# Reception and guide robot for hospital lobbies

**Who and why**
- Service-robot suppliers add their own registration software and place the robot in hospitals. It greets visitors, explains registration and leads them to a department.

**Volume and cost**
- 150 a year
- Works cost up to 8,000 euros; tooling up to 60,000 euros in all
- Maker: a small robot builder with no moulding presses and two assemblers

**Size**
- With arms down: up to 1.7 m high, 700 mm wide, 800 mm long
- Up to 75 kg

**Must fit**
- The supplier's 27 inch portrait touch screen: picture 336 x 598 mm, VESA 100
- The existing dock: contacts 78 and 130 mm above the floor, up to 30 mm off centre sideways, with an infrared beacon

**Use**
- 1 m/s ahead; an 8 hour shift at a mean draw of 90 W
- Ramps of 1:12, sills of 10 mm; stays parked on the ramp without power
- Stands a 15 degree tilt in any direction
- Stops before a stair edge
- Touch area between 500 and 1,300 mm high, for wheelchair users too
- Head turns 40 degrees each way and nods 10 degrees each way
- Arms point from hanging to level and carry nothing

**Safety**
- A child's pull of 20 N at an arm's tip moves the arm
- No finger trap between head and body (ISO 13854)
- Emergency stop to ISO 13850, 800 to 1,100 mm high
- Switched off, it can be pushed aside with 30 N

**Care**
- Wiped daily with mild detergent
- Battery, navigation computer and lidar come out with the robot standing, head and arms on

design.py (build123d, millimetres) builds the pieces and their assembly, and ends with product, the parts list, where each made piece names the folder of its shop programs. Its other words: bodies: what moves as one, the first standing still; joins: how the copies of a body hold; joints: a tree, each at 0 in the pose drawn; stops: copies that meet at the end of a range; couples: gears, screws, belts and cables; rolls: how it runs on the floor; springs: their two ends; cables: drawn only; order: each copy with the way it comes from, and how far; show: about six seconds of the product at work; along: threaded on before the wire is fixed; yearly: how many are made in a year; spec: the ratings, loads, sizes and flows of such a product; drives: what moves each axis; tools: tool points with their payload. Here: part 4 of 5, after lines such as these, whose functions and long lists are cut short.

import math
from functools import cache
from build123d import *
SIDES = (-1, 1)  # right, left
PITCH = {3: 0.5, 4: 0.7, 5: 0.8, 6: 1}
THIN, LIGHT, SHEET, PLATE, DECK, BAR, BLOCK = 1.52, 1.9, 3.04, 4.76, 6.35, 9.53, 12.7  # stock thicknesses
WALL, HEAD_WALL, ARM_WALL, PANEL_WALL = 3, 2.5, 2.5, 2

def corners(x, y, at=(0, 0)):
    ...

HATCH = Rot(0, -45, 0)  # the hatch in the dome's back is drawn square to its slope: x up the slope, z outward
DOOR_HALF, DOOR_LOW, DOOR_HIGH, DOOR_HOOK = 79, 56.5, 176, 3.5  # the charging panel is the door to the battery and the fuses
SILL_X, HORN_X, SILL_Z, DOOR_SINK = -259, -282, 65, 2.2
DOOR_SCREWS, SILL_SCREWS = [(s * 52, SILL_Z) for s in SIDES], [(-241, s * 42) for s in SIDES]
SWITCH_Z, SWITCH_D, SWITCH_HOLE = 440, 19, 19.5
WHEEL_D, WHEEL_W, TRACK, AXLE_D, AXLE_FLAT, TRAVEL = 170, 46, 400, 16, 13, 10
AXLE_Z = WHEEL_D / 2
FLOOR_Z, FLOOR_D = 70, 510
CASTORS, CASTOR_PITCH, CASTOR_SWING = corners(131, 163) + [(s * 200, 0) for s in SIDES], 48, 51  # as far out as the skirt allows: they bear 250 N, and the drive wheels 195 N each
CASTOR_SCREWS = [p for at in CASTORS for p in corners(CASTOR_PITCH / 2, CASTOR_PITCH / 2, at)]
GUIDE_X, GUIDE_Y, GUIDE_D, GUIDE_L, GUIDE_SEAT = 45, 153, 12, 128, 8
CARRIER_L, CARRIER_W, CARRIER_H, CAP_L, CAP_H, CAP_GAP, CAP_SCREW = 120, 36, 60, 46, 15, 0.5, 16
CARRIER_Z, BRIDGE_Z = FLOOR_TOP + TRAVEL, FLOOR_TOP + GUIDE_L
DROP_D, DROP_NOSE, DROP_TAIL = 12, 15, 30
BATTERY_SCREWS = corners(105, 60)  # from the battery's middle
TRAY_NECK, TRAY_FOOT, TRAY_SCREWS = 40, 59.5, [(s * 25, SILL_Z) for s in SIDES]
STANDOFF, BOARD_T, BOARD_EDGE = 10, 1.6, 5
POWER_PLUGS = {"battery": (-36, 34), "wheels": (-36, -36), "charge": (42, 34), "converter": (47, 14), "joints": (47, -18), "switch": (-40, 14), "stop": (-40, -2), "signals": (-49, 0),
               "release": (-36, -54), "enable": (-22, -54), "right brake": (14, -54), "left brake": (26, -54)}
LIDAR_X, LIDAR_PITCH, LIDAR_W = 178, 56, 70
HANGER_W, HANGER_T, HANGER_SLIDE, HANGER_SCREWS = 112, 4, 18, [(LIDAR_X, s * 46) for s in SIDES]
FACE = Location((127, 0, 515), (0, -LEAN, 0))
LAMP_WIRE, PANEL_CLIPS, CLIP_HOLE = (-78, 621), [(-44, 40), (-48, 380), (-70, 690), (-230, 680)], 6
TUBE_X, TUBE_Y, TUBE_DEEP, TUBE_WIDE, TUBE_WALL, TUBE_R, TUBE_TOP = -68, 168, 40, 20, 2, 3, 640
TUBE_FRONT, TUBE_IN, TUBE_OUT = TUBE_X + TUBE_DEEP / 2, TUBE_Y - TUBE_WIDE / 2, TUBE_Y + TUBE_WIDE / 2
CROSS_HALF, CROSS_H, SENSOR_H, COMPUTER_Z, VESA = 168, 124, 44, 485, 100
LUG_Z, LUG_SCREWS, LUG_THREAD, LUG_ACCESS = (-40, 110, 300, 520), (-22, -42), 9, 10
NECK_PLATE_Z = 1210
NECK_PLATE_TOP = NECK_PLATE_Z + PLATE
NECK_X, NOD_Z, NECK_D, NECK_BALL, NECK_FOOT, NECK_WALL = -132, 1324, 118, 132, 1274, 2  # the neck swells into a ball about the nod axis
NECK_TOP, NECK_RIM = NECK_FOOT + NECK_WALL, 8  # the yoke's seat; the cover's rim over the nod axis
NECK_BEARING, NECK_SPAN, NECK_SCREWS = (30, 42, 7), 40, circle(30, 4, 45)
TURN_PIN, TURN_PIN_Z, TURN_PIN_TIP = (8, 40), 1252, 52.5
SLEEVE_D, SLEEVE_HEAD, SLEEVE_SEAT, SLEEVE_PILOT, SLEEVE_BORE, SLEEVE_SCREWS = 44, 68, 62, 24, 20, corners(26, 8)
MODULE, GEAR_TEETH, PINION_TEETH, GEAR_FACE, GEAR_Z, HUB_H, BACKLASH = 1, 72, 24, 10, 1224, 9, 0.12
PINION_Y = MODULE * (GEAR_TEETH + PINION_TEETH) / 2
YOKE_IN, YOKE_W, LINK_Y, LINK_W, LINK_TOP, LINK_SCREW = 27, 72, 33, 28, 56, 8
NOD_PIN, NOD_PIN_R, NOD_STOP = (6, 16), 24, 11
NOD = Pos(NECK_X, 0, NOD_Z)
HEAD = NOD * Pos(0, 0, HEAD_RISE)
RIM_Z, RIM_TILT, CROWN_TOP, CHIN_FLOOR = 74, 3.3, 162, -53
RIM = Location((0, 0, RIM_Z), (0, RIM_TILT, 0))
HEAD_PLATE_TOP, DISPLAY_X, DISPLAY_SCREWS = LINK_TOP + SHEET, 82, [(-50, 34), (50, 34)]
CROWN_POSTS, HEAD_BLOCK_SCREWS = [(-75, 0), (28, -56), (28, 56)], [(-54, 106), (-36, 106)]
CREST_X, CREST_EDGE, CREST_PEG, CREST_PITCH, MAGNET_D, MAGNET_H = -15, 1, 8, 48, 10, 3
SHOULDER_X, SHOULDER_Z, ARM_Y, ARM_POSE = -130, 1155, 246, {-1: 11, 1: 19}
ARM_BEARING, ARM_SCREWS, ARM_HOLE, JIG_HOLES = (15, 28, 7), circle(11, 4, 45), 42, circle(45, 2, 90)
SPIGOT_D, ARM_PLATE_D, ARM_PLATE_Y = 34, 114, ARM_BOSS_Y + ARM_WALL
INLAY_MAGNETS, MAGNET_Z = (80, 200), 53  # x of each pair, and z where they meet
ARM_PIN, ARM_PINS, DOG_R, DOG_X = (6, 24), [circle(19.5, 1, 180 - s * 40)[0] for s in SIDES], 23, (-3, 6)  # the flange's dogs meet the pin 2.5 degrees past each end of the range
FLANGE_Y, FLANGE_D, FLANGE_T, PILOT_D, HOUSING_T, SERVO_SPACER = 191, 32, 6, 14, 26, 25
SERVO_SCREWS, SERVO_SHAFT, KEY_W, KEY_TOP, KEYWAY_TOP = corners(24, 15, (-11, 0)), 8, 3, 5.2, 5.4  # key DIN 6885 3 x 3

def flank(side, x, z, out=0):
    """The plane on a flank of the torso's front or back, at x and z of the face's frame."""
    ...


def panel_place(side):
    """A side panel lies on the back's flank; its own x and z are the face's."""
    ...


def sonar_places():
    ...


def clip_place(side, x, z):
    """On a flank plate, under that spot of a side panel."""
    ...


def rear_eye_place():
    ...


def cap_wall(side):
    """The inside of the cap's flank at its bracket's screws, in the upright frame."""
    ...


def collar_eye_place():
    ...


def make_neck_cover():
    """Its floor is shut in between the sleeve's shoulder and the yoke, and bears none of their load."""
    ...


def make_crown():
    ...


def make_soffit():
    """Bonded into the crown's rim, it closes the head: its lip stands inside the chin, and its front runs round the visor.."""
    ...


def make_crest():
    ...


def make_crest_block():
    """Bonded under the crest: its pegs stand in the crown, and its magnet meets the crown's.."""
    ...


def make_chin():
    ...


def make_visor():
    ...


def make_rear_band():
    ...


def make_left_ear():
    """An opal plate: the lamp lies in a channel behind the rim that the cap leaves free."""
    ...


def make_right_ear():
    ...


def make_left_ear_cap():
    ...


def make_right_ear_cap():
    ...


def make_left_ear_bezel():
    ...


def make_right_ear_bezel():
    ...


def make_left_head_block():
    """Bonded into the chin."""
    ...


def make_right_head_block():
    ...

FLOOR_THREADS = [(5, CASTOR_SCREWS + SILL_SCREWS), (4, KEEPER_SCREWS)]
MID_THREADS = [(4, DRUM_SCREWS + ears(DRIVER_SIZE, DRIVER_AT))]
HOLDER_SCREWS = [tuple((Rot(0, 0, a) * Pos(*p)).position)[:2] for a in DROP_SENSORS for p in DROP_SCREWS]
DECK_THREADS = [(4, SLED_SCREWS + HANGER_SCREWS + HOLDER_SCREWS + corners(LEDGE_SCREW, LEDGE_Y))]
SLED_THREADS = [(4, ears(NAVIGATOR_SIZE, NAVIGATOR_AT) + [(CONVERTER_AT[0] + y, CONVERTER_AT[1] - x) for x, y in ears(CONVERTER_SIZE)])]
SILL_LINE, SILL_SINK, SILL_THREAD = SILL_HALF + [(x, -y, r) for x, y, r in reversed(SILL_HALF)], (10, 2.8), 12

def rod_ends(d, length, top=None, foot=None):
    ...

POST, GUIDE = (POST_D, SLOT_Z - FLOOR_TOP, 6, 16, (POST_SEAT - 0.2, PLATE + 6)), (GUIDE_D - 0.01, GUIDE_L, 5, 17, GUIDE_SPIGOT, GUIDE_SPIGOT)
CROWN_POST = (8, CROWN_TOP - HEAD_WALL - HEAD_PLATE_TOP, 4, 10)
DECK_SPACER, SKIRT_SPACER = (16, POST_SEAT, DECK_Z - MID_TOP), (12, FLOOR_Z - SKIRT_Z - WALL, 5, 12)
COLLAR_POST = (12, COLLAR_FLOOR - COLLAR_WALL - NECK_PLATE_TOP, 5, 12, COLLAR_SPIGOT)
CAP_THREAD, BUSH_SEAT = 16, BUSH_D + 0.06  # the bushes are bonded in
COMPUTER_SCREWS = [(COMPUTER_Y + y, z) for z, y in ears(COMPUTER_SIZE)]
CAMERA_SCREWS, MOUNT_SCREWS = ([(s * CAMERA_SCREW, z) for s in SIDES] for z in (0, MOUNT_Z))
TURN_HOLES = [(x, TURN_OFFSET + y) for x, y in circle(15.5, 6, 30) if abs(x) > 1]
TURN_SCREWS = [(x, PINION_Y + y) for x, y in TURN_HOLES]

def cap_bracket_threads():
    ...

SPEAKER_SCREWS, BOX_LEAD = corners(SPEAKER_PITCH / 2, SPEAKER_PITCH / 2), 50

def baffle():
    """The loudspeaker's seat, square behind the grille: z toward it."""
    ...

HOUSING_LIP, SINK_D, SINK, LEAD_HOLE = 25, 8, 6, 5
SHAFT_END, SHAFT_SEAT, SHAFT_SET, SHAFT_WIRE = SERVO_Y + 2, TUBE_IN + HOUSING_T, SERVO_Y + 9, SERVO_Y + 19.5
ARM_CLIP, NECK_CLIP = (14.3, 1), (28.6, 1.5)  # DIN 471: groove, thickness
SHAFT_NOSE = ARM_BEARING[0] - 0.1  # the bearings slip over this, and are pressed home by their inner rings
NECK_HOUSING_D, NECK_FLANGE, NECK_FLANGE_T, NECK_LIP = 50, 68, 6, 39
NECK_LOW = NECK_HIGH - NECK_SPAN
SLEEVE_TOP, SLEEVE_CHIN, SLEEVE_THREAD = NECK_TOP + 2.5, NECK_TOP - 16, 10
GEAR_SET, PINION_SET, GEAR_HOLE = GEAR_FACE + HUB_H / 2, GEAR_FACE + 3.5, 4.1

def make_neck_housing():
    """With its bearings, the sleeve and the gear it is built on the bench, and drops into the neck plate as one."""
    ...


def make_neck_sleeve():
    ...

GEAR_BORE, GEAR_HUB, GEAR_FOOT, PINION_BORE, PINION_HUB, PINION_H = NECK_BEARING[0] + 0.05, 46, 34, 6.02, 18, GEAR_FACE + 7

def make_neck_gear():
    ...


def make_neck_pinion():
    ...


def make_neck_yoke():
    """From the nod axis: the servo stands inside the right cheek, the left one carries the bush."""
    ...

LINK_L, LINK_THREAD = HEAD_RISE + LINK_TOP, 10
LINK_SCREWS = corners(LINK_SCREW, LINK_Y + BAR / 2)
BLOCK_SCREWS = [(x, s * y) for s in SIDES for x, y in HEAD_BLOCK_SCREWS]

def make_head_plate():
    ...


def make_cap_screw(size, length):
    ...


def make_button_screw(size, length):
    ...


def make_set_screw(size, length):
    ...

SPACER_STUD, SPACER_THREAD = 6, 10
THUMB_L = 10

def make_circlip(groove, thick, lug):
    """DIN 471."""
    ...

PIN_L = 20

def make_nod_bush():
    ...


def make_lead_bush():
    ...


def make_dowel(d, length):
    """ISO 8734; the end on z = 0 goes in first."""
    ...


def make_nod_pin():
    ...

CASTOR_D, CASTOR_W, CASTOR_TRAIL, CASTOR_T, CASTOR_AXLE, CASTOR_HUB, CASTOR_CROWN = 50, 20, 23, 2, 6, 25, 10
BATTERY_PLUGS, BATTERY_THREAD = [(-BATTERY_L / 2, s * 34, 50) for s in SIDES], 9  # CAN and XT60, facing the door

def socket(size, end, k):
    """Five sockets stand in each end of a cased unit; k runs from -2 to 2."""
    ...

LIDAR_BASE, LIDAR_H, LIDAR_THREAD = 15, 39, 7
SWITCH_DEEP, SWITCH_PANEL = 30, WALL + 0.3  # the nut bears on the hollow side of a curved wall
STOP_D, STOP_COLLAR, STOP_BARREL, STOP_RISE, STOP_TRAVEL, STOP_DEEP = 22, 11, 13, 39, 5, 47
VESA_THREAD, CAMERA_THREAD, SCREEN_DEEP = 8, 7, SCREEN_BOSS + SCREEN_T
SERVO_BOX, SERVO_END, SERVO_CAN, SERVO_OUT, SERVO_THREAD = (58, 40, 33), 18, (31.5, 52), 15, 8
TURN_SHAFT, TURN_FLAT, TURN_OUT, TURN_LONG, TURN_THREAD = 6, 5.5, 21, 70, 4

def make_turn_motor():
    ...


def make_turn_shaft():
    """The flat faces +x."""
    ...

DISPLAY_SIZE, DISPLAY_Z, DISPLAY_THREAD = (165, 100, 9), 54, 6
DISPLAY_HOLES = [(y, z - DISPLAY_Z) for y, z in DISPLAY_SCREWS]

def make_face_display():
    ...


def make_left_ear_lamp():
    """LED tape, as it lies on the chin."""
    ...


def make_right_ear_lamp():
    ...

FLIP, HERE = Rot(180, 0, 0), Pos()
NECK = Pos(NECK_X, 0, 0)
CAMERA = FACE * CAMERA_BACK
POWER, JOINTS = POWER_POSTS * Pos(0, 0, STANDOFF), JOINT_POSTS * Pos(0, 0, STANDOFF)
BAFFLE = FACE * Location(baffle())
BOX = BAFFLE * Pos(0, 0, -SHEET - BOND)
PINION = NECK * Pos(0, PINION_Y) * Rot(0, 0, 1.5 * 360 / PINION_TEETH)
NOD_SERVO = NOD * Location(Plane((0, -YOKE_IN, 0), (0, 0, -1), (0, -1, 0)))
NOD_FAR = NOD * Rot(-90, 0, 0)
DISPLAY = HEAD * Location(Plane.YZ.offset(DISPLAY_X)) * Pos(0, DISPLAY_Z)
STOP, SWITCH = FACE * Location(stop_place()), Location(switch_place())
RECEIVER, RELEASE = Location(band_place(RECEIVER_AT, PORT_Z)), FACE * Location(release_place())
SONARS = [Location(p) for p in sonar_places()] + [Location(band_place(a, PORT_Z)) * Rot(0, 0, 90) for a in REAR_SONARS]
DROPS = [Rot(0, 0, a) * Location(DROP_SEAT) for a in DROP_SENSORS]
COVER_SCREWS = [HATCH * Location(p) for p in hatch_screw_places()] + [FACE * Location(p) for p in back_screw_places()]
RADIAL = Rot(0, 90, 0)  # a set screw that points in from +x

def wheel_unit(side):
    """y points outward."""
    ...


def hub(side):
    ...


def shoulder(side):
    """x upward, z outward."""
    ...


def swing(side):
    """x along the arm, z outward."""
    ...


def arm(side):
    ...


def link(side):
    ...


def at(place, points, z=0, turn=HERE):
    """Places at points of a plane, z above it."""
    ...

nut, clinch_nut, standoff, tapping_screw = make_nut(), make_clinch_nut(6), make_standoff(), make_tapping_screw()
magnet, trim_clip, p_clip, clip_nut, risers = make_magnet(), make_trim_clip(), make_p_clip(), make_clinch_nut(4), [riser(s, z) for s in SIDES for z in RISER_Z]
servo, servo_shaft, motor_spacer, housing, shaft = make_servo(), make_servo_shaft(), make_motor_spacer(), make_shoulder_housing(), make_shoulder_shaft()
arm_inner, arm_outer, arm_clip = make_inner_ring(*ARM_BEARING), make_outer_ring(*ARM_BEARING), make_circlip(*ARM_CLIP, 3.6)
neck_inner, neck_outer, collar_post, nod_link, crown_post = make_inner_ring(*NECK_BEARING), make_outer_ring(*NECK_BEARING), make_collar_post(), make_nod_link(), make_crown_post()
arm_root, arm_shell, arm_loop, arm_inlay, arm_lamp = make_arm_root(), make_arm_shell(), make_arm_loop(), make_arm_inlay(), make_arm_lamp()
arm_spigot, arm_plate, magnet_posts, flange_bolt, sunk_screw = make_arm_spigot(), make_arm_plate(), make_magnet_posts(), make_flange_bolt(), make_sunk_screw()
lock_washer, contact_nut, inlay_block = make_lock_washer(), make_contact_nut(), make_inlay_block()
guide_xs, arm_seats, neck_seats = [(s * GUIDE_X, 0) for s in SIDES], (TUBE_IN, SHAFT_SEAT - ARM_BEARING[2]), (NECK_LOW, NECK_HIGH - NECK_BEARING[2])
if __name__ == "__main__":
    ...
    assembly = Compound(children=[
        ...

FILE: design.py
        *[shoulder(s) * Pos(*p, FLANGE_Y - 1 - ARM_PIN[1]) * make_dowel(*ARM_PIN) for s, p in zip(SIDES, ARM_PINS)],  # Shoulder stop pin
        *[p * make_cap_screw(4, 30) for s in SIDES for p in at(shoulder(s), SERVO_SCREWS, TUBE_IN + HOUSING_T - SINK)],  # Shoulder screw
        *[shoulder(s) * Pos(0, 0, z) * arm_outer for s in SIDES for z in arm_seats],  # Shoulder bearing outer ring
        *[shoulder(s) * Pos(0, 0, z) * arm_inner for s in SIDES for z in arm_seats],  # Shoulder bearing inner ring
        *[swing(s) * shaft for s in SIDES],  # Shoulder shaft
        *[swing(s) * Pos(0, 0, TUBE_IN - ARM_CLIP[1]) * arm_clip for s in SIDES],  # Shoulder circlip
        *[swing(s) * Pos(SERVO_SHAFT / 2 + 4, 0, SHAFT_SET) * RADIAL * make_set_screw(4, 4) for s in SIDES],  # Shoulder set screw
        *[swing(s) * Location((SHAFT_NOSE / 2, 0, SHAFT_WIRE), (0, 90, 0)) * make_lead_bush() for s in SIDES],  # Lead bush
        *[FACE * Location(clip_place(s, *LAMP_WIRE)) * make_lead_bush() for s in SIDES],  # Lead bush
        *[swing(s) * Pos(0, 0, FLANGE_Y) * arm_spigot for s in SIDES],  # Arm spigot
        *[swing(s) * Pos(0, 0, ARM_PLATE_Y) * arm_plate for s in SIDES],  # Arm plate
        *[arm(s) * arm_root for s in SIDES],  # Arm root
        *[arm(s) * arm_shell for s in SIDES],  # Arm shell
        *[arm(s) * arm_loop for s in SIDES],  # Arm loop
        *[arm(s) * arm_inlay for s in SIDES],  # Arm inlay
        *[arm(s) * inlay_block for s in SIDES],  # Inlay block
        *[arm(s) * arm_lamp for s in SIDES],  # Arm lamp
        *[arm(s) * magnet_posts for s in SIDES],  # Magnet posts
        *[p * make_cap_screw(4, 40) for s in SIDES for p in at(swing(s), ARM_SCREWS, ARM_PLATE_Y + PLATE)],  # Arm screw
        *[arm(s) * Pos(x, 0, MAGNET_Z - under) * magnet for s in SIDES for under in (MAGNET_H, 0) for x in INLAY_MAGNETS],  # Arm magnet

        NECK * Pos(0, 0, NECK_LOW) * make_neck_housing(),  # Neck housing-1
        *[p * make_button_screw(4, 10) for p in at(NECK, NECK_SCREWS, NECK_PLATE_Z, FLIP)],  # Neck screw
        *[NECK * Pos(0, 0, z) * neck_outer for z in neck_seats],  # Neck bearing outer ring
        *[NECK * Pos(0, 0, z) * neck_inner for z in neck_seats],  # Neck bearing inner ring
        NECK * make_neck_sleeve(),  # Neck sleeve-1
        NECK * Pos(TURN_PIN_TIP - TURN_PIN[1], 0, TURN_PIN_Z) * RADIAL * make_dowel(*TURN_PIN),  # Turn stop pin-1
        NECK * Pos(0, 0, NECK_LOW - NECK_CLIP[1]) * make_circlip(*NECK_CLIP, 5),  # Neck circlip-1
        NECK * Pos(0, 0, GEAR_Z) * make_neck_gear(),  # Neck gear-1
        NECK * Pos(GEAR_HUB / 2, 0, GEAR_Z + GEAR_SET) * RADIAL * make_button_screw(4, 12),  # Gear screw-1
        NECK * Pos(0, PINION_Y, NECK_PLATE_Z) * make_turn_motor(),  # Turn motor-1
        PINION * Pos(0, 0, NECK_PLATE_Z) * make_turn_shaft(),  # Turn motor shaft-1
        *[p * make_button_screw(3, 8) for p in at(NECK, TURN_SCREWS, NECK_PLATE_TOP)],  # Turn motor screw
        PINION * Pos(0, 0, GEAR_Z + GEAR_FACE) * FLIP * make_neck_pinion(),  # Neck pinion-1
        PINION * Pos(TURN_FLAT - TURN_SHAFT / 2 + 6, 0, GEAR_Z + GEAR_FACE - PINION_SET) * RADIAL * make_set_screw(4, 6),  # Pinion set screw-1
        NOD * make_neck_cover(),  # Neck cover-1
        NOD * make_neck_yoke(),  # Neck yoke-1
        *[p * make_button_screw(4, 12) for p in at(NECK, SLEEVE_SCREWS, NECK_TOP + SHEET)],  # Yoke screw
        *[p * make_button_screw(4, 8) for p in at(NOD_SERVO, SERVO_SCREWS, SHEET)],  # Nod servo screw
        NOD_FAR * Pos(0, 0, YOKE_IN + SHEET) * make_nod_bush(),  # Nod bush-1
        NOD_FAR * Pos(0, 0, LINK_Y + BAR - PIN_L) * make_nod_pin(),  # Nod pin-1
        *[link(s) * nod_link for s in SIDES],  # Nod link
        *[link(s) * Pos(SERVO_SHAFT / 2 + 10, 0) * RADIAL * make_set_screw(5, 10) for s in SIDES],  # Link set screw
        NOD_SERVO * Pos(-NOD_PIN_R, 0, 0.5) * make_dowel(*NOD_PIN),  # Nod stop pin-1

        HEAD * make_head_plate(),  # Head plate-1
        *[p * make_button_screw(4, 10) for p in at(HEAD, LINK_SCREWS, HEAD_PLATE_TOP)],  # Link screw
        HEAD * make_right_head_block(),  # Right head block-1
        HEAD * make_left_head_block(),  # Left head block-1
        *[p * tapping_screw for p in at(HEAD, BLOCK_SCREWS, HEAD_PLATE_TOP)],  # Block screw
        DISPLAY * make_face_display(),  # Face display-1
        *[p * make_button_screw(3, 8) for p in at(DISPLAY, DISPLAY_HOLES, -SHEET, FLIP)],  # Display screw
        *[p * crown_post for p in at(HEAD, CROWN_POSTS, HEAD_PLATE_TOP)],  # Crown post
        *[p * make_button_screw(4, 10) for p in at(HEAD, CROWN_POSTS, LINK_TOP, FLIP) + at(HEAD, CROWN_POSTS, CROWN_TOP)],  # Crown screw
        HEAD * RIM * make_chin(),  # Chin-1
        HEAD * RIM * make_crown(),  # Crown-1
        HEAD * RIM * make_soffit(),  # Soffit-1
        HEAD * make_crest(),  # Crest-1
        HEAD * make_crest_block(),  # Crest block-1
        *[HEAD * Pos(CREST_X, 0, CROWN_TOP + z) * magnet for z in (0, MAGNET_H)],  # Crest magnet
        HEAD * make_visor(),  # Visor-1
        HEAD * make_rear_band(),  # Rear band-1
        HEAD * make_right_ear(),  # Right ear-1
        HEAD * make_left_ear(),  # Left ear-1
        HEAD * make_right_ear_cap(),  # Right ear cap-1
        HEAD * make_left_ear_cap(),  # Left ear cap-1
        HEAD * make_right_ear_bezel(),  # Right ear bezel-1
        HEAD * make_left_ear_bezel(),  # Left ear bezel-1
        HEAD * make_right_ear_lamp(),  # Right ear lamp-1
        HEAD * make_left_ear_lamp(),  # Left ear lamp-1
    ])


def named(name, *numbers):
    return [f"{name}-{k}" for k in numbers or (1,)]


def run(name, last, first=1):
    return named(name, *range(first, last + 1))


def each(name, count, k):
    """The copies of the kth of several like units."""
    return run(name, count * k, count * (k - 1) + 1)


def made(name, material, finish, *threads, **more):
    return {name: {"folder": name.lower().replace(" ", "_"), "material": material, "finish": finish, **({"threads": [t for group in threads for t in group]} if threads else {}), **more}}


def bought(names, what, material=None, finish=None, grams=None, *threads, **more):
    told = {**more, "material": material, "finish": finish, "grams": grams, "threads": [t for group in threads for t in group]}
    return {name: {"bought": what, **{key: value for key, value in told.items() if value}} for name in names.split(", ")}


def threads(size, points, z0, z1, plane=Plane.XY, male=False, pitch=None):
    return [{"male": male, "d": size, "pitch": pitch or PITCH[size], "from": xyz(plane.from_local_coords((*p, z0))), "to": xyz(plane.from_local_coords((*p, z1)))} for p in points]


def through(drilled, thickness):
    return [t for size, points in drilled for t in threads(size, points, thickness, 0)]


def both_ends(d, length, size, depth, *spigots):
    top, foot = (end[0][1] for end in rod_ends(d, length, *spigots))
    return threads(size, [(0, 0)], foot, foot + depth) + threads(size, [(0, 0)], top, top - depth)


def xyz(vector):
    return [round(v, 3) for v in Vector(vector)]


def point(place, *local):
    return xyz((place * Pos(*local)).position)


def way(place, *local):
    return xyz((place * Pos(*local)).position - place.position)


def put(copies, direction=(0, 0, 1), travel=40):
    return {"put": copies, "from": list(direction), "travel": travel}


def group(name, *steps):
    return {"group": name, "steps": list(steps)}


def first(copies):
    return {"put": copies}


def hinge(name, on, moves, where, axis, span=None, **more):
    return {"name": name, "type": "hinge", "on": on, "moves": moves, "at": xyz(where), "axis": list(axis), **({"range": list(span)} if span else {}), **more}


MIDDLE = [(0, 0)]
HANDS = {1: (-1, "right"), 2: (1, "left")}
ABOVE, BELOW, AHEAD, BEHIND = (0, 0, 1), (0, 0, -1), (1, 0, 0), (-1, 0, 0)
FRONTWARD, REARWARD, UPWARD = way(FACE, 1, 0, 0), way(FACE, -1, 0, 0), way(FACE, 0, 0, 1)
STEEL, ALUMINIUM, SHEET_ALUMINIUM = "mild steel S235", "aluminium 6061-T6", "aluminium 5052-H32"
WHITE, SILVER, BLACK, BLUE = "white paint", "#b4b7bc paint", "black paint", "#2f6bff plastic"
CASTOR = "plate castor, swivelling, 50 mm rubber wheel, 40 kg"
HUB_MOTOR = "brushless hub motor 24 V 150 W, 5 N m, 170 mm solid tyre, with spring-applied brake 4 N m 24 V 6 W, Hall sensors and 1024 line encoder"
SERVO = "worm gear servo motor 24 V 10 rpm, 3.5 N m, keyed shaft 8 mm, with 5 N m slip clutch and absolute output sensor"
TURN_MOTOR = "gear motor 37 mm, 24 V, 35 rpm, 0.7 N m, encoder"
STOP_BUTTON = "emergency stop switch for a 22 mm hole, latching, 2 NC"
DROP_SENSOR = "time-of-flight floor sensor M12 x 1, range 2 m, 100 Hz, 5 V 0.1 W, addressable RS-485"
RELEASE_SWITCH = "panel push button 19 mm, momentary, 1 NO + 1 NC, 5 A"
POWER_SWITCH = "panel push button 19 mm, latching, 5 A"
SWITCH_THREAD, SWITCH_NUT_THREAD = threads(SWITCH_D, MIDDLE, 0, -16, male=True, pitch=1), threads(SWITCH_D, MIDDLE, -SWITCH_PANEL, -SWITCH_PANEL - 3, pitch=1)
ARM_RANGE, TURN_RANGE, NOD_RANGE = (-20, 100), (-40, 40), (-10, 10)  # the controller's, the arms' from hanging plumb; pins stop a hand 1 to 3 degrees further on
# Even on both stop pins of the head a finger has 25 between chin and collar (ISO 13854).

PIECES = {
    **made("Skirt", "ABS", SILVER), **made("Drum", "ABS", WHITE), **made("Dome", "ABS", WHITE), **made("Dome ledge", "PA12", "white plastic"),
    **made("Hatch", "ABS", WHITE), **made("Lower hatch tongue", "PA12", "white plastic"), **made("Upper hatch tongue", "PA12", "white plastic"), **made("Foot tongue", "PA12", "white plastic"), **made("Cap tongue", "PA12", "white plastic"),
    **made("Flank plate", SHEET_ALUMINIUM, WHITE), **made("Soffit", "ABS", "white plastic"), **made("Speaker box", "ABS", "black plastic"), **made("Lidar hanger", "PA12", "white plastic"), **made("Drop holder", SHEET_ALUMINIUM, BLACK),
    **made("Sled", SHEET_ALUMINIUM, "aluminium", through(SLED_THREADS, DECK)),
    **made("Charging panel", "resin", WHITE), **made("Charging contact", "brass C260", "nickel"), **made("Contact bush", "brass C360", "nickel"), **made("Band", SHEET_ALUMINIUM, BLACK),
    **made("Torso front", "ABS", WHITE), **made("Torso foot", "ABS", WHITE), **made("Torso back", "ABS", WHITE), **made("Shoulder cap", "ABS", WHITE), **made("Depth window", "acrylic", "#14171c clear"),
    **made("Right panel", "ABS", SILVER), **made("Left panel", "ABS", SILVER), **made("Light strip", "acrylic", BLUE), **made("Collar", "resin", SILVER), **made("Neck cover", "ABS", SILVER),
    **made("Crown", "ABS", WHITE), **made("Crest", "ABS", SILVER), **made("Chin", "ABS", WHITE), **made("Visor", "acrylic", "#14171c clear"), **made("Rear band", "ABS", BLACK),
    **made("Right ear", "resin", BLUE), **made("Left ear", "resin", BLUE), **made("Right ear cap", "PA12", SILVER), **made("Left ear cap", "PA12", SILVER),
    **made("Right ear bezel", "PA12", WHITE), **made("Left ear bezel", "PA12", WHITE), **made("Right head block", "PA12", "white plastic"), **made("Left head block", "PA12", "white plastic"), **made("Crest block", "PA12", "white plastic"),
    **made("Arm root", "ABS", WHITE), **made("Arm shell", "ABS", WHITE), **made("Arm loop", "PA12", BLUE), **made("Arm inlay", "ABS", SILVER), **made("Inlay block", "PA12", "white plastic"), **made("Magnet posts", "PA12", "white plastic"),
    **made("Bottom plate", STEEL, BLACK, through(FLOOR_THREADS, DECK)), **made("Mid deck", SHEET_ALUMINIUM, BLACK, through(MID_THREADS, PLATE)), **made("Top deck", SHEET_ALUMINIUM, BLACK, through(DECK_THREADS, DECK)),
    **made("Post", ALUMINIUM, "aluminium", both_ends(*POST)), **made("Guide", "steel C45", "steel", both_ends(*GUIDE)), **made("Crown post", ALUMINIUM, "aluminium", both_ends(*CROWN_POST)),
    **made("Deck spacer", ALUMINIUM, "black anodised aluminium"), **made("Skirt spacer", ALUMINIUM, "aluminium", both_ends(*SKIRT_SPACER)), **made("Collar post", ALUMINIUM, "aluminium", both_ends(*COLLAR_POST)),
    **made("Axle block", ALUMINIUM, "aluminium", threads(6, [(s * CAP_SCREW, 0) for s in SIDES], 0, CAP_THREAD)), **made("Axle cap", ALUMINIUM, "aluminium"),
    **made("Spring", "spring steel", "steel"), **made("Bridge", STEEL, "zinc steel", through([(6, MIDDLE)], PLATE)), **made("Battery tray", STEEL, "zinc steel"), **made("Tray keeper", SHEET_ALUMINIUM, "aluminium"),
    **made("Door sill", SHEET_ALUMINIUM, "aluminium", *[threads(4, [(y, z - FLOOR_Z + BLOCK) for y, z in points], x, x + SILL_THREAD, Plane.YZ) for x, points in ((SILL_X, TRAY_SCREWS), (HORN_X, DOOR_SCREWS))]),
    **made("Stop plate", SHEET_ALUMINIUM, "aluminium"), **made("Stop ring", SHEET_ALUMINIUM, "yellow paint"), **made("Arm plate", SHEET_ALUMINIUM, "aluminium"), **made("Arm spigot", ALUMINIUM, "aluminium"), **made("Power board", "FR4", "green plastic"), **made("Joint board", "FR4", "green plastic"),
    **made("Foot plate", STEEL, BLACK), **made("Right upright", STEEL, BLACK), **made("Left upright", STEEL, BLACK), **made("Sensor plate", STEEL, BLACK), **made("Screen plate", STEEL, BLACK),
    **made("Computer plate", STEEL, BLACK, through([(4, COMPUTER_SCREWS)], PLATE)), **made("Shoulder plate", STEEL, BLACK), **made("Neck plate", STEEL, BLACK, through([(4, cap_bracket_threads())], PLATE)),
    **made("Cap bracket", SHEET_ALUMINIUM, "aluminium"), **made("Camera mount", SHEET_ALUMINIUM, "aluminium"),
    **made("Lug", SHEET_ALUMINIUM, "aluminium", threads(5, [(TUBE_X, 0)], 0, -16, Plane.XZ.offset(-TUBE_OUT)), *[threads(4, MIDDLE, -WALL, -WALL - LUG_THREAD, flank(1, x, 0)) for x in LUG_SCREWS]),
    **made("Speaker bracket", SHEET_ALUMINIUM, "aluminium", threads(3, SPEAKER_SCREWS, 0, -SHEET, baffle())),
    **made("Shoulder housing", ALUMINIUM, "aluminium"),
    **made("Shoulder shaft", "steel C45", "blackened steel", threads(4, ARM_SCREWS, FLANGE_Y, FLANGE_Y - FLANGE_T), threads(4, [(0, SHAFT_SET)], SHAFT_NOSE / 2, SERVO_SHAFT / 2, Plane.YZ)),
    **made("Neck housing", ALUMINIUM, "aluminium", threads(4, NECK_SCREWS, NECK_SPAN, NECK_SPAN - NECK_FLANGE_T)),
    **made("Neck sleeve", ALUMINIUM, "aluminium", threads(4, SLEEVE_SCREWS, NECK_TOP, NECK_TOP - SLEEVE_THREAD), threads(4, [(0, GEAR_Z + GEAR_SET)], NECK_BEARING[0] / 2, SLEEVE_BORE / 2 - 0.3, Plane.YZ)),
    **made("Neck gear", "acetal (POM)", "white plastic"),
    **made("Neck pinion", "brass C360", "brass", threads(4, [(0, PINION_SET)], PINION_HUB / 2, PINION_BORE / 2 - 0.8, Plane.YZ)),
    **made("Neck yoke", SHEET_ALUMINIUM, "aluminium"), **made("Head plate", SHEET_ALUMINIUM, "aluminium"),
    **made("Nod link", SHEET_ALUMINIUM, "aluminium", threads(5, MIDDLE, LINK_W / 2, SERVO_SHAFT / 2 - 1, Plane.YZ), threads(4, [(s * LINK_SCREW, 0) for s in SIDES], -LINK_L, LINK_THREAD - LINK_L, Plane.XZ)),

    **bought("Castor plate", CASTOR, "zinc steel", "zinc steel", 86), **bought("Castor fork", CASTOR, "zinc steel", "zinc steel", 93), **bought("Castor wheel", CASTOR, "rubber", "grey rubber", 33),
    **bought("Hub motor stator", HUB_MOTOR, "steel", "steel", 2000), **bought("Hub motor rotor", HUB_MOTOR, "aluminium", "black paint", 1150), **bought("Tyre", HUB_MOTOR, "rubber", "black rubber", 400),
    **bought("Battery", "lithium-ion battery pack 25.2 V 40 Ah, 40 A, with protection board, thermistor and CAN charge gauge", "cells in a steel case", "blue paint", 5600, threads(4, BATTERY_SCREWS, 0, BATTERY_THREAD)),
    **bought("Wheel driver", "dual servo driver for hub motors, 24 V, 2 x 15 A, CAN, with stop input and brake output", "aluminium", "black anodised aluminium", 430),
    **bought("Converter", "DC-DC converter 24 V to 12 V 10 A, with inrush limiter", "aluminium", "aluminium", 260),
    **bought("Navigation computer", "fanless navigation computer 12 V 15 W, with inertial sensor, CAN, RS-485, four 24 V inputs and two relay outputs", "aluminium", "black anodised aluminium", 520),
    **bought("Interface computer", "fanless interface computer 12 V 15 W, with 2 x 5 W amplifier", "aluminium", "black anodised aluminium", 540),
    **bought("Lidar", "lidar 25 m, 5 V 2.5 W, USB", "PC", "black plastic", 190, threads(3, corners(LIDAR_PITCH / 2, LIDAR_PITCH / 2), 0, -LIDAR_THREAD)),
    **bought("Sonar", "ultrasonic range sensor 5 V, two 16 mm transducers, addressable RS-485", "aluminium", "black plastic", 12),
    **bought("Dock receiver", "infrared receiver for a dock's beacon, 5 V 0.1 W, addressable RS-485", "PC", "black plastic", 6),
    **bought("Drop sensor", DROP_SENSOR, "brass", "black paint", 22, threads(DROP_D, MIDDLE, 0, DROP_TAIL, male=True, pitch=1)), **bought("Drop sensor nut", DROP_SENSOR, "brass", "nickel", 4, threads(DROP_D, MIDDLE, 0, 4, pitch=1)),
    **bought("Screen", "open-frame touch screen 27 inch, 12 V 30 W, VESA 100", "glass and steel", "#101418 plastic", 5600, threads(4, corners(VESA / 2, VESA / 2), 0, VESA_THREAD)),
    **bought("Depth camera", "depth camera 5 V 2.5 W, USB", "aluminium", "black plastic", 110, threads(4, CAMERA_SCREWS, 0, CAMERA_THREAD)),
    **bought("Microphone array", "microphone array, four in line, 5 V, USB", "ABS", "black plastic", 45),
    **bought("Face camera", "camera 7 mm, 2 megapixel, 5 V, USB", "steel", "black plastic", 3), **bought("Rear camera", "camera 13 mm, 2 megapixel, 5 V, USB", "steel", "black plastic", 6),
    **bought("Loudspeaker", "loudspeaker 66 mm, 4 ohm, 5 W", "steel", "black paint", 140), **bought("Speaker gasket", "self-adhesive EPDM foam tape 8 x 8", "foam", "black rubber", 3),
    **bought("Face display", "face display 7 inch, 5 V 3 W, USB", "glass", "#101418 plastic", 170, threads(3, DISPLAY_HOLES, 0, DISPLAY_THREAD)),
    **bought("Right ear lamp, Left ear lamp", "uncoated zigzag LED tape 6 x 1.2, blue, 24 V 1 W", "polyimide", BLUE, 1.6), **bought("Arm lamp", "side-bend LED cord 8 x 6, blue, 24 V 3.5 W", "PVC", BLUE, 46),
    **bought("Light cord", "side-bend LED cord 8 x 6, blue, 24 V 3 W", "PVC", BLUE, 38),
    **bought("Power switch", POWER_SWITCH, "stainless steel 304", "stainless steel", 25, SWITCH_THREAD), **bought("Power switch nut", POWER_SWITCH, "brass", "nickel", 4, SWITCH_NUT_THREAD),
    **bought("Brake release switch", RELEASE_SWITCH, "aluminium", "black anodised aluminium", 15, SWITCH_THREAD), **bought("Brake release nut", RELEASE_SWITCH, "brass", "nickel", 4, SWITCH_NUT_THREAD),
    **bought("Stop button body", STOP_BUTTON, "PA6", "black plastic", 14, threads(STOP_D, MIDDLE, -STOP_BARREL, -0.5, male=True, pitch=1.5)), **bought("Stop button head", STOP_BUTTON, "PA6", "red plastic", 9),
    **bought("Stop button nut", STOP_BUTTON, "PA6", "grey plastic", 4, threads(STOP_D, MIDDLE, -WALL - 6, -WALL, pitch=1.5)), **bought("Stop button contacts", STOP_BUTTON, "PA6", "grey plastic", 28),
    **bought("Servo", SERVO, "zinc alloy", "zinc steel", 400, threads(4, SERVO_SCREWS, 0, -SERVO_THREAD)), **bought("Servo shaft", SERVO, "steel", "steel", 19),
    **bought("Turn motor", TURN_MOTOR, "steel", "zinc steel", 175, threads(3, TURN_HOLES, 0, -TURN_THREAD)), **bought("Turn motor shaft", TURN_MOTOR, "steel", "steel", 7),
    **bought("Shoulder bearing outer ring, Shoulder bearing inner ring", "BEARING 6902"),
    **bought("Neck bearing outer ring", "ball bearing 6806-2RS, 30 x 42 x 7", "bearing steel", "steel", 15), **bought("Neck bearing inner ring", "ball bearing 6806-2RS, 30 x 42 x 7", "bearing steel", "steel", 10),
    **bought("Shoulder circlip", "shaft circlip DIN 471 15 x 1, groove 14.3 x 1.1", "spring steel", "blackened steel", 0.7, flexible=True), **bought("Neck circlip", "shaft circlip DIN 471 30 x 1.5, groove 28.6 x 1.6", "spring steel", "blackened steel", 3.3, flexible=True),
    **bought("Guide bush", "linear ball bush 12 x 21 x 57, long, 657 N", "bearing steel", "ground steel", 80), **bought("Nod bush", "flanged composite bush 8 x 10 x 5.5, flange 15", "steel with bronze and PTFE lining", "steel", 1.9),
    **bought("Lead bush", "rubber cable sleeve for a 5 mm hole", "rubber", "black rubber", 0.1), **bought("Screen gasket", "self-adhesive EPDM foam tape 6 x 3", "foam", "black rubber", 5),
    **bought("Mid grommet", "rubber grommet for a 60 mm hole, 60 x 52, 4.8 mm panel", "rubber", "black rubber", 10, flexible=True),
    **bought("Top grommet", "rubber grommet for a 60 mm hole, 60 x 52, 6.4 mm panel", "rubber", "black rubber", 12, flexible=True),
    **bought("P-clip", "nylon P-clip 10 mm, 10 wide, M4, black", "PA6", "black plastic", 0.85, flexible=True), **bought("Trim clip", "nylon trim clip with bonding pad, for a 6 mm hole in a 3 mm wall", "PA6", "white plastic", 0.5, flexible=True),
    **{name: part for name, (d, length) in {"Shoulder stop pin": ARM_PIN, "Turn stop pin": TURN_PIN, "Nod stop pin": NOD_PIN}.items()
       for part in bought(name, f"hardened dowel pin {d} m6 x {length}, steel, ISO 8734", "hardened steel, 60 HRC", "ground steel", round(0.00617 * d * d * length, 1)).values()},
    **bought("Motor spacer", "male-female hexagon standoff M4 x 25 + 6, 7 across flats, brass", "brass", "nickel", 8.4, threads(4, MIDDLE, 0, -SPACER_STUD, male=True), threads(4, MIDDLE, SERVO_SPACER, SERVO_SPACER - SPACER_THREAD)),
    **bought("Guide bolt, Bridge screw", "hex flange bolt M5 x 16, class 8.8, zinc plated, DIN 6921", "steel, class 8.8", "zinc steel", 4.9, threads(5, MIDDLE, -1.6, -16, male=True)),
    **bought("Ring terminal", "crimp ring terminal M4, 1.5-2.5 mm2", "copper, tinned", "tin", 0.74), **bought("Lock washer", "spring lock washer M4, DIN 127 B, 4.1 x 7.6 x 0.9", "zinc steel", "zinc steel", 0.19),
    **bought("Thumb screw", "knurled thumb screw M4 x 10, with collar, head 16 x 9.5, DIN 464", "zinc steel", "zinc steel", 8.5, threads(4, MIDDLE, 0, -THUMB_L, male=True)),
    **bought("Insert", "INSERT M4x6"), **bought("Contact stud", "STUD M4x16"), **bought("Contact nut", "ISO4032 M4"),
    **bought("Arm magnet, Crest magnet", "MAGNET 10x3"), **bought("Clip nut, Mount nut, Cap nut", "CLINCH M4"), **bought("Nod pin", "ISO2338 8x20"), **bought("Lock nut", "ISO4032 M6"), **bought("Clinch nut", "CLINCH M6"), **bought("Standoff", "STANDOFF M3x10"), **bought("Block screw", "TAPPING 2.9x9.5"),
    **bought("Floor screw", "ISO4762 M6x16"), **bought("Foot bolt", "ISO4762 M6x20"), **bought("Axle screw", "ISO4762 M6x25"), **bought("Deck screw", "ISO4762 M6x55"), **bought("Travel screw", "ISO4017 M6x60"),
    **bought("Lug screw, Post screw", "ISO4762 M5x12"), **bought("Shoulder screw", "ISO4762 M4x30"), **bought("Arm screw", "ISO4762 M4x40"), **bought("Battery screw", "ISO10642 M4x10"),
    **bought("Castor screw", "ISO7380 M5x8"), **bought("Collar screw", "ISO7380 M5x10"), **bought("Skirt screw", "ISO7380 M5x12"), **bought("Spacer screw, Sill screw", "ISO7380 M5x16"),
    **bought("Case screw, Drum screw, Shell screw, Clip screw, Nod servo screw, Camera screw, Bracket screw, Holder screw", "ISO7380 M4x8"), **bought("Door screw", "ISO7380 M4x16"),
    **bought("Cover screw", "ISO7380 M4x8", finish=WHITE),
    **bought("Ledge screw, Screen screw, Neck screw, Link screw, Crown screw, Shoulder cap screw", "ISO7380 M4x10"), **bought("Yoke screw, Gear screw, Mount screw, Tray screw, Keeper screw, Sled screw", "ISO7380 M4x12"),
    **bought("Speaker screw", "ISO7380 M3x5"), **bought("Board screw", "ISO7380 M3x6"), **bought("Turn motor screw, Display screw", "ISO7380 M3x8"), **bought("Lidar screw", "ISO7380 M3x16"),
    **bought("Shoulder set screw", "ISO4026 M4x4"), **bought("Link set screw", "ISO4026 M5x10"), **bought("Pinion set screw", "ISO4026 M4x6"),
}

BODIES = {
    "base": named("Bottom plate"),
    "stop button": named("Stop button head"),
    "neck": ["Neck sleeve-1", "Turn stop pin-1", "Neck circlip-1", "Neck gear-1", "Gear screw-1", "Neck cover-1", "Neck yoke-1", "Servo-3", "Nod bush-1", *run("Neck bearing inner ring", 2), *run("Yoke screw", 4), *run("Nod servo screw", 4)],
    "pinion": ["Turn motor shaft-1", "Neck pinion-1", "Pinion set screw-1"],
    "head": ["Servo shaft-3", "Nod pin-1", "Nod stop pin-1", "Head plate-1", "Face display-1", "Chin-1", "Crown-1", "Soffit-1", "Crest-1", "Crest block-1", "Visor-1", "Rear band-1", *[f"{hand} {part}-1" for hand in ("Right", "Left") for part in ("head block", "ear", "ear cap", "ear bezel", "ear lamp")],
             *run("Nod link", 2), *run("Link set screw", 2), *run("Link screw", 4), *run("Block screw", 4), *run("Display screw", 2), *run("Crown post", 3), *run("Crown screw", 6), *run("Crest magnet", 2)],
}

JOINT_LIST = [
    hinge("neck turn", "base", "neck", (NECK_X, 0, NECK_PLATE_Z), ABOVE, TURN_RANGE), hinge("turn pinion", "base", "pinion", (NECK_X, PINION_Y, GEAR_Z), ABOVE),
    hinge("neck nod", "neck", "head", NOD.position, (0, 1, 0), NOD_RANGE),
    {"name": "stop", "type": "slide", "on": "base", "moves": "stop button", "at": point(STOP, 0, 0, STOP_RISE), "axis": way(STOP, 0, 0, -1), "range": [0, STOP_TRAVEL], "holds_by": ["Stop button head-1", "Stop button body-1"]},
]
DRIVES = [{"joint": "neck turn", "by": ["Turn motor-1", "Turn motor shaft-1"], "rated": 1.9, "peak": 4, "speed": 60}, {"joint": "neck nod", "by": ["Servo-3", "Servo shaft-3"], "rated": 3.5, "peak": 5, "speed": 40}]
TONGUES = {"Lower hatch tongue": "Dome-1", "Upper hatch tongue": "Dome-1", "Foot tongue": "Torso foot-1", "Cap tongue": "Shoulder cap-1"}
JOINS = [
    *[[f"Standoff-{k}", "Mid deck-1" if k < 5 else "Computer plate-1", "press"] for k in range(1, 9)], *[[nut, "Top deck-1", "press"] for nut in run("Clinch nut", 4)], ["Nod bush-1", "Neck yoke-1", "press"],
    *[[f"Clip nut-{k}", "Sensor plate-1" if k % 2 else "Screen plate-1", "press"] for k in range(1, 5)], ["Turn stop pin-1", "Neck sleeve-1", "press"], ["Nod stop pin-1", "Nod link-1", "press"],
    ["Mid grommet-1", "Mid deck-1", "snap"], ["Top grommet-1", "Top deck-1", "snap"],
    *[[nut, "Camera mount-1", "press"] for nut in run("Mount nut", 2)], *[[piece, f"{plate_name}-{k}", "press"] for name, plate_name in (("Cap nut", "Cap bracket"), ("Contact stud", "Charging contact")) for k in (1, 2) for piece in each(name, 2, k)],
    *[[piece, "Drum-1", "glue"] for piece in run("Sonar", 3)], *[[piece, "Dome-1", "glue"] for piece in run("Dome ledge", 2)],
    *[[piece, "Band-1", "glue"] for piece in run("Sonar", 5, 4) + named("Dock receiver")], ["Soffit-1", "Crown-1", "glue"], ["Speaker box-1", "Speaker bracket-1", "glue"],
    *[[piece, shell, "glue"] for name, shell in TONGUES.items() for piece in run(name, 2)],
    *[[piece, seat, "press"] for piece, seat in zip(run("Insert", 8), [copy for name in TONGUES for copy in run(name, 2)])],  # pressed in hot
    ["Stop plate-1", "Torso back-1", "glue"], ["Stop ring-1", "Torso back-1", "glue"], ["Screen gasket-1", "Screen-1", "glue"], ["Speaker gasket-1", "Speaker bracket-1", "glue"], ["Depth window-1", "Torso front-1", "glue"], ["Microphone array-1", "Screen-1", "glue"], ["Collar-1", "Shoulder cap-1", "glue"], ["Rear camera-1", "Shoulder cap-1", "glue"], ["Face camera-1", "Collar-1", "glue"],
    *[[piece, "Chin-1", "glue"] for piece in ["Visor-1", "Rear band-1", *[f"{hand} {part}-1" for hand in ("Right", "Left") for part in ("head block", "ear", "ear bezel", "ear lamp")]]],
    ["Crest block-1", "Crest-1", "glue"], ["Crest magnet-1", "Crown-1", "glue"], ["Crest magnet-2", "Crest block-1", "glue"], [*run("Crest magnet", 2), "magnet"],
    *[[f"Neck bearing inner ring-{k}", "Neck sleeve-1", "press"] for k in (1, 2)],  # outer rings, here and in the shoulders, slide into H7 bores, against the lip between them
]
SPRINGS, STOPS = [], []

for k, (x, y) in enumerate(CASTORS, 1):
    BODIES |= {f"castor {k}": named("Castor fork", k), f"castor wheel {k}": named("Castor wheel", k)}
    JOINT_LIST += [hinge(f"castor {k} swivel", "base", f"castor {k}", (x, y, FLOOR_Z), ABOVE), hinge(f"castor {k} roll", f"castor {k}", f"castor wheel {k}", (x - CASTOR_TRAIL, y, CASTOR_D / 2), (0, 1, 0))]

for k, (s, hand) in HANDS.items():
    carrier, panel, magnets = f"{hand} carrier", f"{hand.title()} panel-1", each("Arm magnet", 4, k)
    BODIES |= {
        carrier: [f"Axle block-{k}", f"Axle cap-{k}", f"Hub motor stator-{k}", *each("Guide bush", 2, k), *each("Axle screw", 2, k)],
        f"{hand} hub": [f"Hub motor rotor-{k}", f"Tyre-{k}"],
        f"{hand} arm": [f"{part}-{k}" for part in ("Servo shaft", "Shoulder shaft", "Shoulder circlip", "Shoulder set screw", "Lead bush", "Arm spigot", "Arm plate", "Arm root", "Arm shell", "Arm loop", "Arm inlay", "Inlay block", "Arm lamp", "Magnet posts")]
        + each("Shoulder bearing inner ring", 2, k) + each("Arm screw", 4, k) + each("Arm magnet", 4, k),
    }
    JOINT_LIST += [
        {"name": f"{hand} suspension", "type": "slide", "on": "base", "moves": carrier, "at": point(wheel_unit(s), 0, 0, AXLE_Z), "axis": list(ABOVE), "range": [-TRAVEL, TRAVEL], "holds_by": "load"},  # it drops only where the floor dips
        hinge(f"{hand} wheel", carrier, f"{hand} hub", hub(s).position, (0, 1, 0)),
        hinge(f"{hand} shoulder", "base", f"{hand} arm", point(shoulder(s), 0, 0, SHAFT_SEAT), (0, -1, 0), [end - ARM_POSE[s] for end in ARM_RANGE]),
    ]
    DRIVES += [{"joint": f"{hand} wheel", "by": [f"Hub motor stator-{k}", f"Hub motor rotor-{k}"], "rated": 5, "peak": 12, "speed": 675, "brake": True},
               {"joint": f"{hand} shoulder", "by": [f"Servo-{k}", f"Servo shaft-{k}"], "rated": 3.5, "peak": 5, "speed": 60}]
    STOPS += [{"joint": f"{hand} suspension", "at": -TRAVEL, "between": [f"Axle block-{k}", "Bottom plate-1"]}, {"joint": f"{hand} suspension", "at": TRAVEL, "between": [f"Axle block-{k}", f"Travel screw-{k}"]}]
    SPRINGS += [{"copy": copy, "from": [carrier, point(wheel_unit(s), end * GUIDE_X, 0, CARRIER_Z + CARRIER_H)], "to": ["base", point(wheel_unit(s), end * GUIDE_X, 0, BRIDGE_Z)]} for copy, end in zip(each("Spring", 2, k), SIDES)]
    JOINS += [
        *[[bush, f"Axle block-{k}", "glue"] for bush in each("Guide bush", 2, k)],
        *[[f"{hand.title()} upright-1", plate_name, "weld"] for plate_name in ("Foot plate-1", "Sensor plate-1", "Screen plate-1", "Computer plate-1", f"Shoulder plate-{k}")], [f"Shoulder plate-{k}", "Neck plate-1", "weld"],
        [f"Shoulder stop pin-{k}", f"Shoulder housing-{k}", "press"], *[[copy, f"Shoulder shaft-{k}", "press"] for copy in each("Shoulder bearing inner ring", 2, k)],
        *[[f"{a}-{k}", f"{b}-{k}", "glue"] for a, b in (("Arm shell", "Arm root"), ("Arm loop", "Arm shell"), ("Arm plate", "Arm root"), ("Arm spigot", "Arm plate"), ("Magnet posts", "Arm root"), ("Inlay block", "Arm inlay"), ("Arm lamp", "Arm root"), ("Light cord", "Light strip"))],
        *[join for low, high in zip(magnets[:2], magnets[2:]) for join in ([low, f"Magnet posts-{k}", "glue"], [high, f"Inlay block-{k}", "glue"], [low, high, "magnet"])],
        *[join for clip in each("Trim clip", 4, k) for join in ([clip, panel, "glue"], [clip, f"Flank plate-{k}", "snap"])],
        [f"Lead bush-{k}", f"Shoulder shaft-{k}", "press"], [f"Lead bush-{k + 2}", f"Flank plate-{k}", "press"], [f"Light strip-{k}", panel, "glue"], [f"{hand.title()} ear cap-1", f"{hand.title()} ear-1", "glue"],
    ]


def wheel_steps(k):
    s, hand = HANDS[k]
    return [
        group(f"{hand} wheel unit", first([f"Axle block-{k}"]), put(each("Guide bush", 2, k), BELOW, 70), put([f"{part}-{k}" for part in ("Hub motor stator", "Hub motor rotor", "Tyre")], BELOW, 120),
              put([f"Axle cap-{k}"], BELOW), put(each("Axle screw", 2, k), BELOW)),
        put([f"@{hand} wheel unit"], ABOVE, 200), put(each("Spring", 2, k), ABOVE, 80), put([f"Bridge-{k}"]), put(each("Bridge screw", 2, k)),
        group(f"{hand} travel stop", first([f"Travel screw-{k}"]), put([f"Lock nut-{k}"], BELOW, 80)), put([f"@{hand} travel stop"], ABOVE, 80),
    ]


def shoulder_steps(k):
    s, hand = HANDS[k]
    out, inward = (0, s, 0), (0, -s, 0)
    near, far = ([f"Shoulder bearing {ring} ring-{n}" for ring in ("outer", "inner")] for n in (2 * k - 1, 2 * k))
    return [
        group(f"{hand} housing", first([f"Shoulder housing-{k}"]), put([f"Shoulder stop pin-{k}"], out)),
        group(f"{hand} shoulder unit", first([f"Shoulder shaft-{k}"]), put(far, inward, 70), put([f"@{hand} housing"], inward, 70), put(near, inward), put([f"Shoulder circlip-{k}"], inward), put([f"Lead bush-{k}"], way(swing(s), 1, 0, 0))),
        group(f"{hand} servo", first([f"Servo-{k}", f"Servo shaft-{k}"]), put(each("Motor spacer", 4, k), out)),
        put([f"@{hand} shoulder unit"], out, 70), put([f"@{hand} servo"], inward, 30),
        put(each("Shoulder screw", 4, k), out, 70), put([f"Shoulder set screw-{k}"], way(swing(s), 1, 0, 0), 12),
    ]


def side_steps(k):
    s, hand = HANDS[k]
    out, inward = (way(FACE * panel_place(s), 0, y, 0) for y in (s, -s))
    return [
        put(named("Flank plate", k), out), put(named("Lead bush", k + 2), out), *[put(each("Shell screw", 4, 2 * shell + k), way(FACE * Location(flank(s, x, 0)), 0, 0, 1)) for shell, x in enumerate(LUG_SCREWS)],
        group(f"{hand} side", first([f"{hand.title()} panel-1"]), put([f"Light strip-{k}"], out), put([f"Light cord-{k}", *each("Trim clip", 4, k)], inward)), put([f"@{hand} side"], out),
    ]


def arm_steps(k):
    s, hand = HANDS[k]
    out, magnets = (0, s, 0), each("Arm magnet", 4, k)
    return [
        group(f"{hand} fin", first([f"Arm root-{k}"]), put([f"Arm plate-{k}", f"Arm lamp-{k}", f"Magnet posts-{k}"], out, 80), put(magnets[:2], out), put([f"Arm spigot-{k}"], (0, -s, 0)),
              put([f"Arm shell-{k}"], out, 70), put([f"Arm loop-{k}"], out)),
        put([f"@{hand} fin"], out, 90), put(each("Arm screw", 4, k), out, 120),
        group(f"{hand} inlay", first([f"Arm inlay-{k}"]), put([f"Inlay block-{k}"], (0, -s, 0)), put(magnets[2:], (0, -s, 0))), put([f"@{hand} inlay"], out),
    ]


def drop_steps(k):
    place = DROPS[k - 1]
    return [group(f"drop {k}", first(named("Drop holder", k)), put(named("Drop sensor", k), way(place, 0, 0, -1)), put(named("Drop sensor nut", k), way(place, 0, 0, 1))), put([f"@drop {k}"])]


def outward(name, *numbers):
    """Inserts or cover screws, each from outside along its own axis."""
    return [put(named(name, k), way(COVER_SCREWS[k - 1], 0, 0, 1), 20) for k in numbers]


def tongue_steps(end, *inserts, inward=None):
    return [step for k, n in enumerate(inserts, 1) for step in (group(f"{end} tongue {k}", first(named(f"{end.capitalize()} tongue", k)), *outward("Insert", n)),
                                                                put([f"@{end} tongue {k}"], inward or way(COVER_SCREWS[n - 1], 0, 0, -1)))]


def ear_steps(k):
    s, hand = HANDS[k]
    return [put([f"{hand.title()} {part}-1"], (0, s, 0)) for part in ("ear lamp", "ear", "ear cap", "ear bezel")]


ORDER = [
    first(named("Bottom plate")),
    *[put([f"Castor {part}-{k}" for part in ("plate", "fork", "wheel")], BELOW) for k in range(1, len(CASTORS) + 1)], put(run("Castor screw", len(CASTOR_SCREWS)), BELOW, 80),
    put(run("Guide", 4) + run("Post", 4) + named("Tray keeper")), put(run("Guide bolt", 4) + run("Floor screw", 4), BELOW), put(run("Keeper screw", 2)),
    put(run("Skirt spacer", 4) + named("Door sill"), BELOW, 80), put(run("Spacer screw", 4)), put(run("Sill screw", 2), BELOW), *wheel_steps(1), *wheel_steps(2),
    group("mid deck", first(named("Mid deck")), put(run("Standoff", 4) + named("Mid grommet")), put(["Wheel driver-1", "Power board-1"], BELOW), put(run("Case screw", 4) + run("Board screw", 4), BELOW)),
    group("drum", first(named("Drum")), *[put(named("Sonar", k), xyz(-p.z_dir), 20) for k, p in enumerate(sonar_places(), 1)], put(["@mid deck"], ABOVE, 60), put(run("Drum screw", 6), BELOW, 150)),
    group("band", first(named("Band")), *[put(named("Sonar", k), way(SONARS[k - 1], 0, 0, -1), 20) for k in (4, 5)], put(named("Dock receiver"), way(RECEIVER, 0, 0, -1), 20)),
    put(["@drum"], ABOVE, 200), put(["@band"]), put(run("Deck spacer", 4)),
    group("deck", first(named("Top deck")), put(run("Clinch nut", 4), BELOW), put(named("Top grommet")), *[step for k in range(1, len(DROPS) + 1) for step in drop_steps(k)], put(run("Holder screw", len(HOLDER_SCREWS)))),
    put(["@deck"], ABOVE, 60), put(run("Deck screw", 4), ABOVE, 80),
    group("dome", first(named("Dome")), put(run("Dome ledge", 2), BELOW, 60), *tongue_steps("lower hatch", 1, 2), *tongue_steps("upper hatch", 3, 4)),
    put(["@dome"], ABOVE, 100), put(run("Ledge screw", 4), ABOVE, 240),
    group("floor camera", first(named("Camera mount")), put(run("Mount nut", 2), FRONTWARD), put(named("Depth camera"), way(CAMERA, 0, 0, 1)), put(run("Camera screw", 2), way(CAMERA, 0, 0, -1), 20)),
    group("speaker box", first(named("Speaker bracket")), put(named("Speaker box"), way(BOX, 0, 1, 0), 110)),
    group("frame", first(named("Foot plate")), put(["Right upright-1", "Left upright-1"]), put(["Sensor plate-1", "Screen plate-1", "Computer plate-1"], FRONTWARD), put(run("Shoulder plate", 2), ABOVE, 120), put(named("Neck plate")),
          put(run("Standoff", 8, 5) + run("Clip nut", 4), FRONTWARD), put(run("Collar post", 4)), put(run("Post screw", 4), BELOW),
          put(["@floor camera"], FRONTWARD), put(["@speaker box"], REARWARD, 60), put(run("Mount screw", 2), REARWARD, 120),
          *[step for k, (s, _) in HANDS.items() for step in (put(each("Lug", 4, k), (0, s, 0)), put(each("Lug screw", 4, k), (0, -s, 0), 50))]),
    put(["@frame"], ABOVE, 240), {"put": run("Foot bolt", 2), "path": [[0, 0, 250], [-150, 0, 0]]}, put(run("Foot bolt", 4, 3), ABOVE, 260), *shoulder_steps(1), *shoulder_steps(2),
    put(["Turn motor-1", "Turn motor shaft-1"], BELOW), put(run("Turn motor screw", 4)),
    group("spindle", first(named("Neck sleeve")), put(named("Neck gear"), BELOW, 80), put(["Gear screw-1", "Turn stop pin-1"], AHEAD), put(["Neck bearing outer ring-2", "Neck bearing inner ring-2"], BELOW, 60),
          put(named("Neck housing"), BELOW, 60), put(["Neck bearing outer ring-1", "Neck bearing inner ring-1"], BELOW), put(named("Neck circlip"), BELOW, 20)),
    put(["@spindle"], ABOVE, 110), put(run("Neck screw", 4), BELOW), put(named("Neck pinion"), ABOVE, 70), put(named("Pinion set screw"), way(PINION, 1, 0, 0), 12),
    *[step for k in HANDS for step in (group(f"cap bracket {k}", first(named("Cap bracket", k)), put(each("Cap nut", 2, k), xyz(-cap_wall(HANDS[k][0]).z_dir), 10)), put([f"@cap bracket {k}"]))], put(run("Bracket screw", 4)),
    put(named("Screen"), FRONTWARD), put(named("Screen gasket"), FRONTWARD), put(named("Microphone array"), UPWARD),
    put(run("Screen screw", 4) + run("P-clip", 4) + ["Interface computer-1", "Joint board-1"], REARWARD, 60),
    put(run("Clip screw", 4) + run("Case screw", 16, 13) + run("Board screw", 8, 5), REARWARD, 30),
    group("front", first(named("Torso front")), put(named("Depth window"), FRONTWARD)), {"put": ["@front"], "path": [way(FACE, 1.2, 0, 3), way(FACE, 0, 0, 42), way(FACE, 80, 0, 0)]},
    group("foot", first(named("Torso foot")), *tongue_steps("foot", 5, 6, inward=FRONTWARD)), {"put": ["@foot"], "path": [way(FACE, 0, 0, 153), way(FACE, -260, 0, 0)]},
    *[put(copies, way(BAFFLE, 0, 0, 1)) for copies in (named("Loudspeaker"), run("Speaker screw", 4), named("Speaker gasket"))],
    group("cap", first(named("Shoulder cap")), *tongue_steps("cap", 7, 8, inward=FRONTWARD), put(named("Rear camera"), way(FACE * Location(rear_eye_place()), 0, 0, 1)), put(named("Collar")), put(named("Face camera"), way(Location(collar_eye_place()), 0, 0, 1))),
    {"put": ["@cap"], "path": [way(FACE, 0, 0, 10), [0, 0, 130]]}, put(run("Collar screw", 4)),
    *[put(each("Shoulder cap screw", 2, k), xyz(cap_wall(s).z_dir)) for k, (s, _) in HANDS.items()], put(named("Neck cover"), ABOVE, 50),
    group("driven link", first(named("Nod link")), put(named("Nod stop pin"), (0, -1, 0))),
    group("nod unit", first(named("Neck yoke")), put(named("Nod bush"), (0, 1, 0)), {"put": ["Servo-3", "Servo shaft-3"], "path": [[0, 15.3, 0], [90, 0, 0]]}, put(run("Nod servo screw", 4), (0, -1, 0)),
          put(["@driven link"], (0, -1, 0)), put(named("Nod pin"), (0, 1, 0)), put(named("Nod link", 2), (0, 1, 0)), put(run("Link set screw", 2), AHEAD)),
    put(["@nod unit"], ABOVE, 70), put(run("Yoke screw", 4), ABOVE, 150),
    group("cradle", first(named("Head plate")), put(named("Face display"), AHEAD), put(run("Display screw", 2), BEHIND, 20), put(run("Crown post", 3)), put(run("Crown screw", 3), BELOW)),
    group("face", first(named("Chin")), put(["Right head block-1", "Left head block-1"], ABOVE, 60), put(["@cradle"], ABOVE, 120), put(run("Block screw", 4)), put(named("Visor"), AHEAD, 80), put(named("Rear band"), BEHIND, 220),
          *ear_steps(1), *ear_steps(2)),
    put(["@face"], ABOVE, 170), put(run("Link screw", 4), ABOVE, 60),
    group("crown", first(named("Crown")), put(named("Soffit"), way(RIM, 0, 0, -1), 60)), put(["@crown"], ABOVE, 120), put(run("Crown screw", 6, 4) + named("Crest magnet")),
    group("crest", first(named("Crest")), put(named("Crest block"), BELOW), put(named("Crest magnet", 2), BELOW)), put(["@crest"]),
    group("back", first(named("Torso back")), put(named("Stop plate"), way(STOP, 0, 0, -1)), put(named("Stop ring"), way(STOP, 0, 0, 1)), put(["Stop button body-1", "Stop button head-1"], way(STOP, 0, 0, 1)), put(named("Stop button nut"), way(STOP, 0, 0, -1)),
          put(named("Stop button contacts"), way(STOP, 0, 0, -1)), put(named("Brake release switch"), way(RELEASE, 0, 0, 1), 50), put(named("Brake release nut"), way(RELEASE, 0, 0, -1))),
    *side_steps(1), *side_steps(2), *arm_steps(1), *arm_steps(2), put(["@back"], REARWARD, 300), *outward("Cover screw", 5, 6, 7, 8),
    group("sled", first(named("Sled")), put(["Converter-1", "Navigation computer-1"]), put(run("Case screw", 12, 5), ABOVE, 60)),
    {"put": ["@sled"], "path": [[0, 0, 36], [-200, 0, 0]]}, put(run("Sled screw", 3), ABOVE, 200),
    group("lidar", first(named("Lidar hanger")), put(named("Lidar"), BELOW), put(run("Lidar screw", 4))),
    {"put": ["@lidar"], "path": [[-HANGER_SLIDE, 0, 0], [0, 0, 54], [-220, 0, 0], [0, 0, 40], [-280, 0, 0]]}, {"put": run("Thumb screw", 2), "path": [[0, 0, 16], [-220, 0, 0], [0, 0, 60], [-280, 0, 0]]},
    group("hatch", first(named("Hatch")), put(named("Power switch"), way(SWITCH, 0, 0, 1), 50), put(named("Power switch nut"), way(SWITCH, 0, 0, -1))),
    put(["@hatch"], way(HATCH, 0, 0, 1), 80), *outward("Cover screw", 1, 2, 3, 4),
    put(named("Skirt"), BELOW, 100), put(run("Skirt screw", 4), BELOW, 60),
    group("pack", first(named("Battery")), put(named("Battery tray"), BELOW), put(run("Battery screw", 4), BELOW)), put(["@pack"], BEHIND, 470), put(run("Tray screw", 2), BEHIND),
    *[group(f"contact {k}", first(named("Charging contact", k)), put(each("Contact stud", 2, k), BEHIND)) for k in (1, 2)],
    group("door", first(named("Charging panel")), put(["@contact 1", "@contact 2"], BEHIND), *[put(run(name, count), AHEAD) for name, count in (("Contact bush", 4), ("Ring terminal", 2), ("Lock washer", 4), ("Contact nut", 4))]),
    {"put": ["@door"], "path": [[0, 0, -DOOR_HOOK - 0.5], [-60, 0, 0]]}, put(run("Door screw", 2), BEHIND),
]


def via(place, x, y, z, heading=None, body="base"):
    """A point on a cable's way. At a cable's end the heading points out of the unit."""
    return [body, point(place, x, y, z), heading and way(place, *heading)]


def room(x, y, z, heading=None):
    return via(HERE, x, y, z, heading)


def torso(x, y, z, heading=None):
    return via(FACE, x, y, z, heading)


def port(place, size, end, k, aside=0):
    x, y, z = socket(size, end, k)
    return via(place, x, y + aside, z, (end, 0, 0))


def power(plug, aside=0):
    x, y = POWER_PLUGS[plug]
    return via(POWER, x, y + aside, BOARD_T, ABOVE)
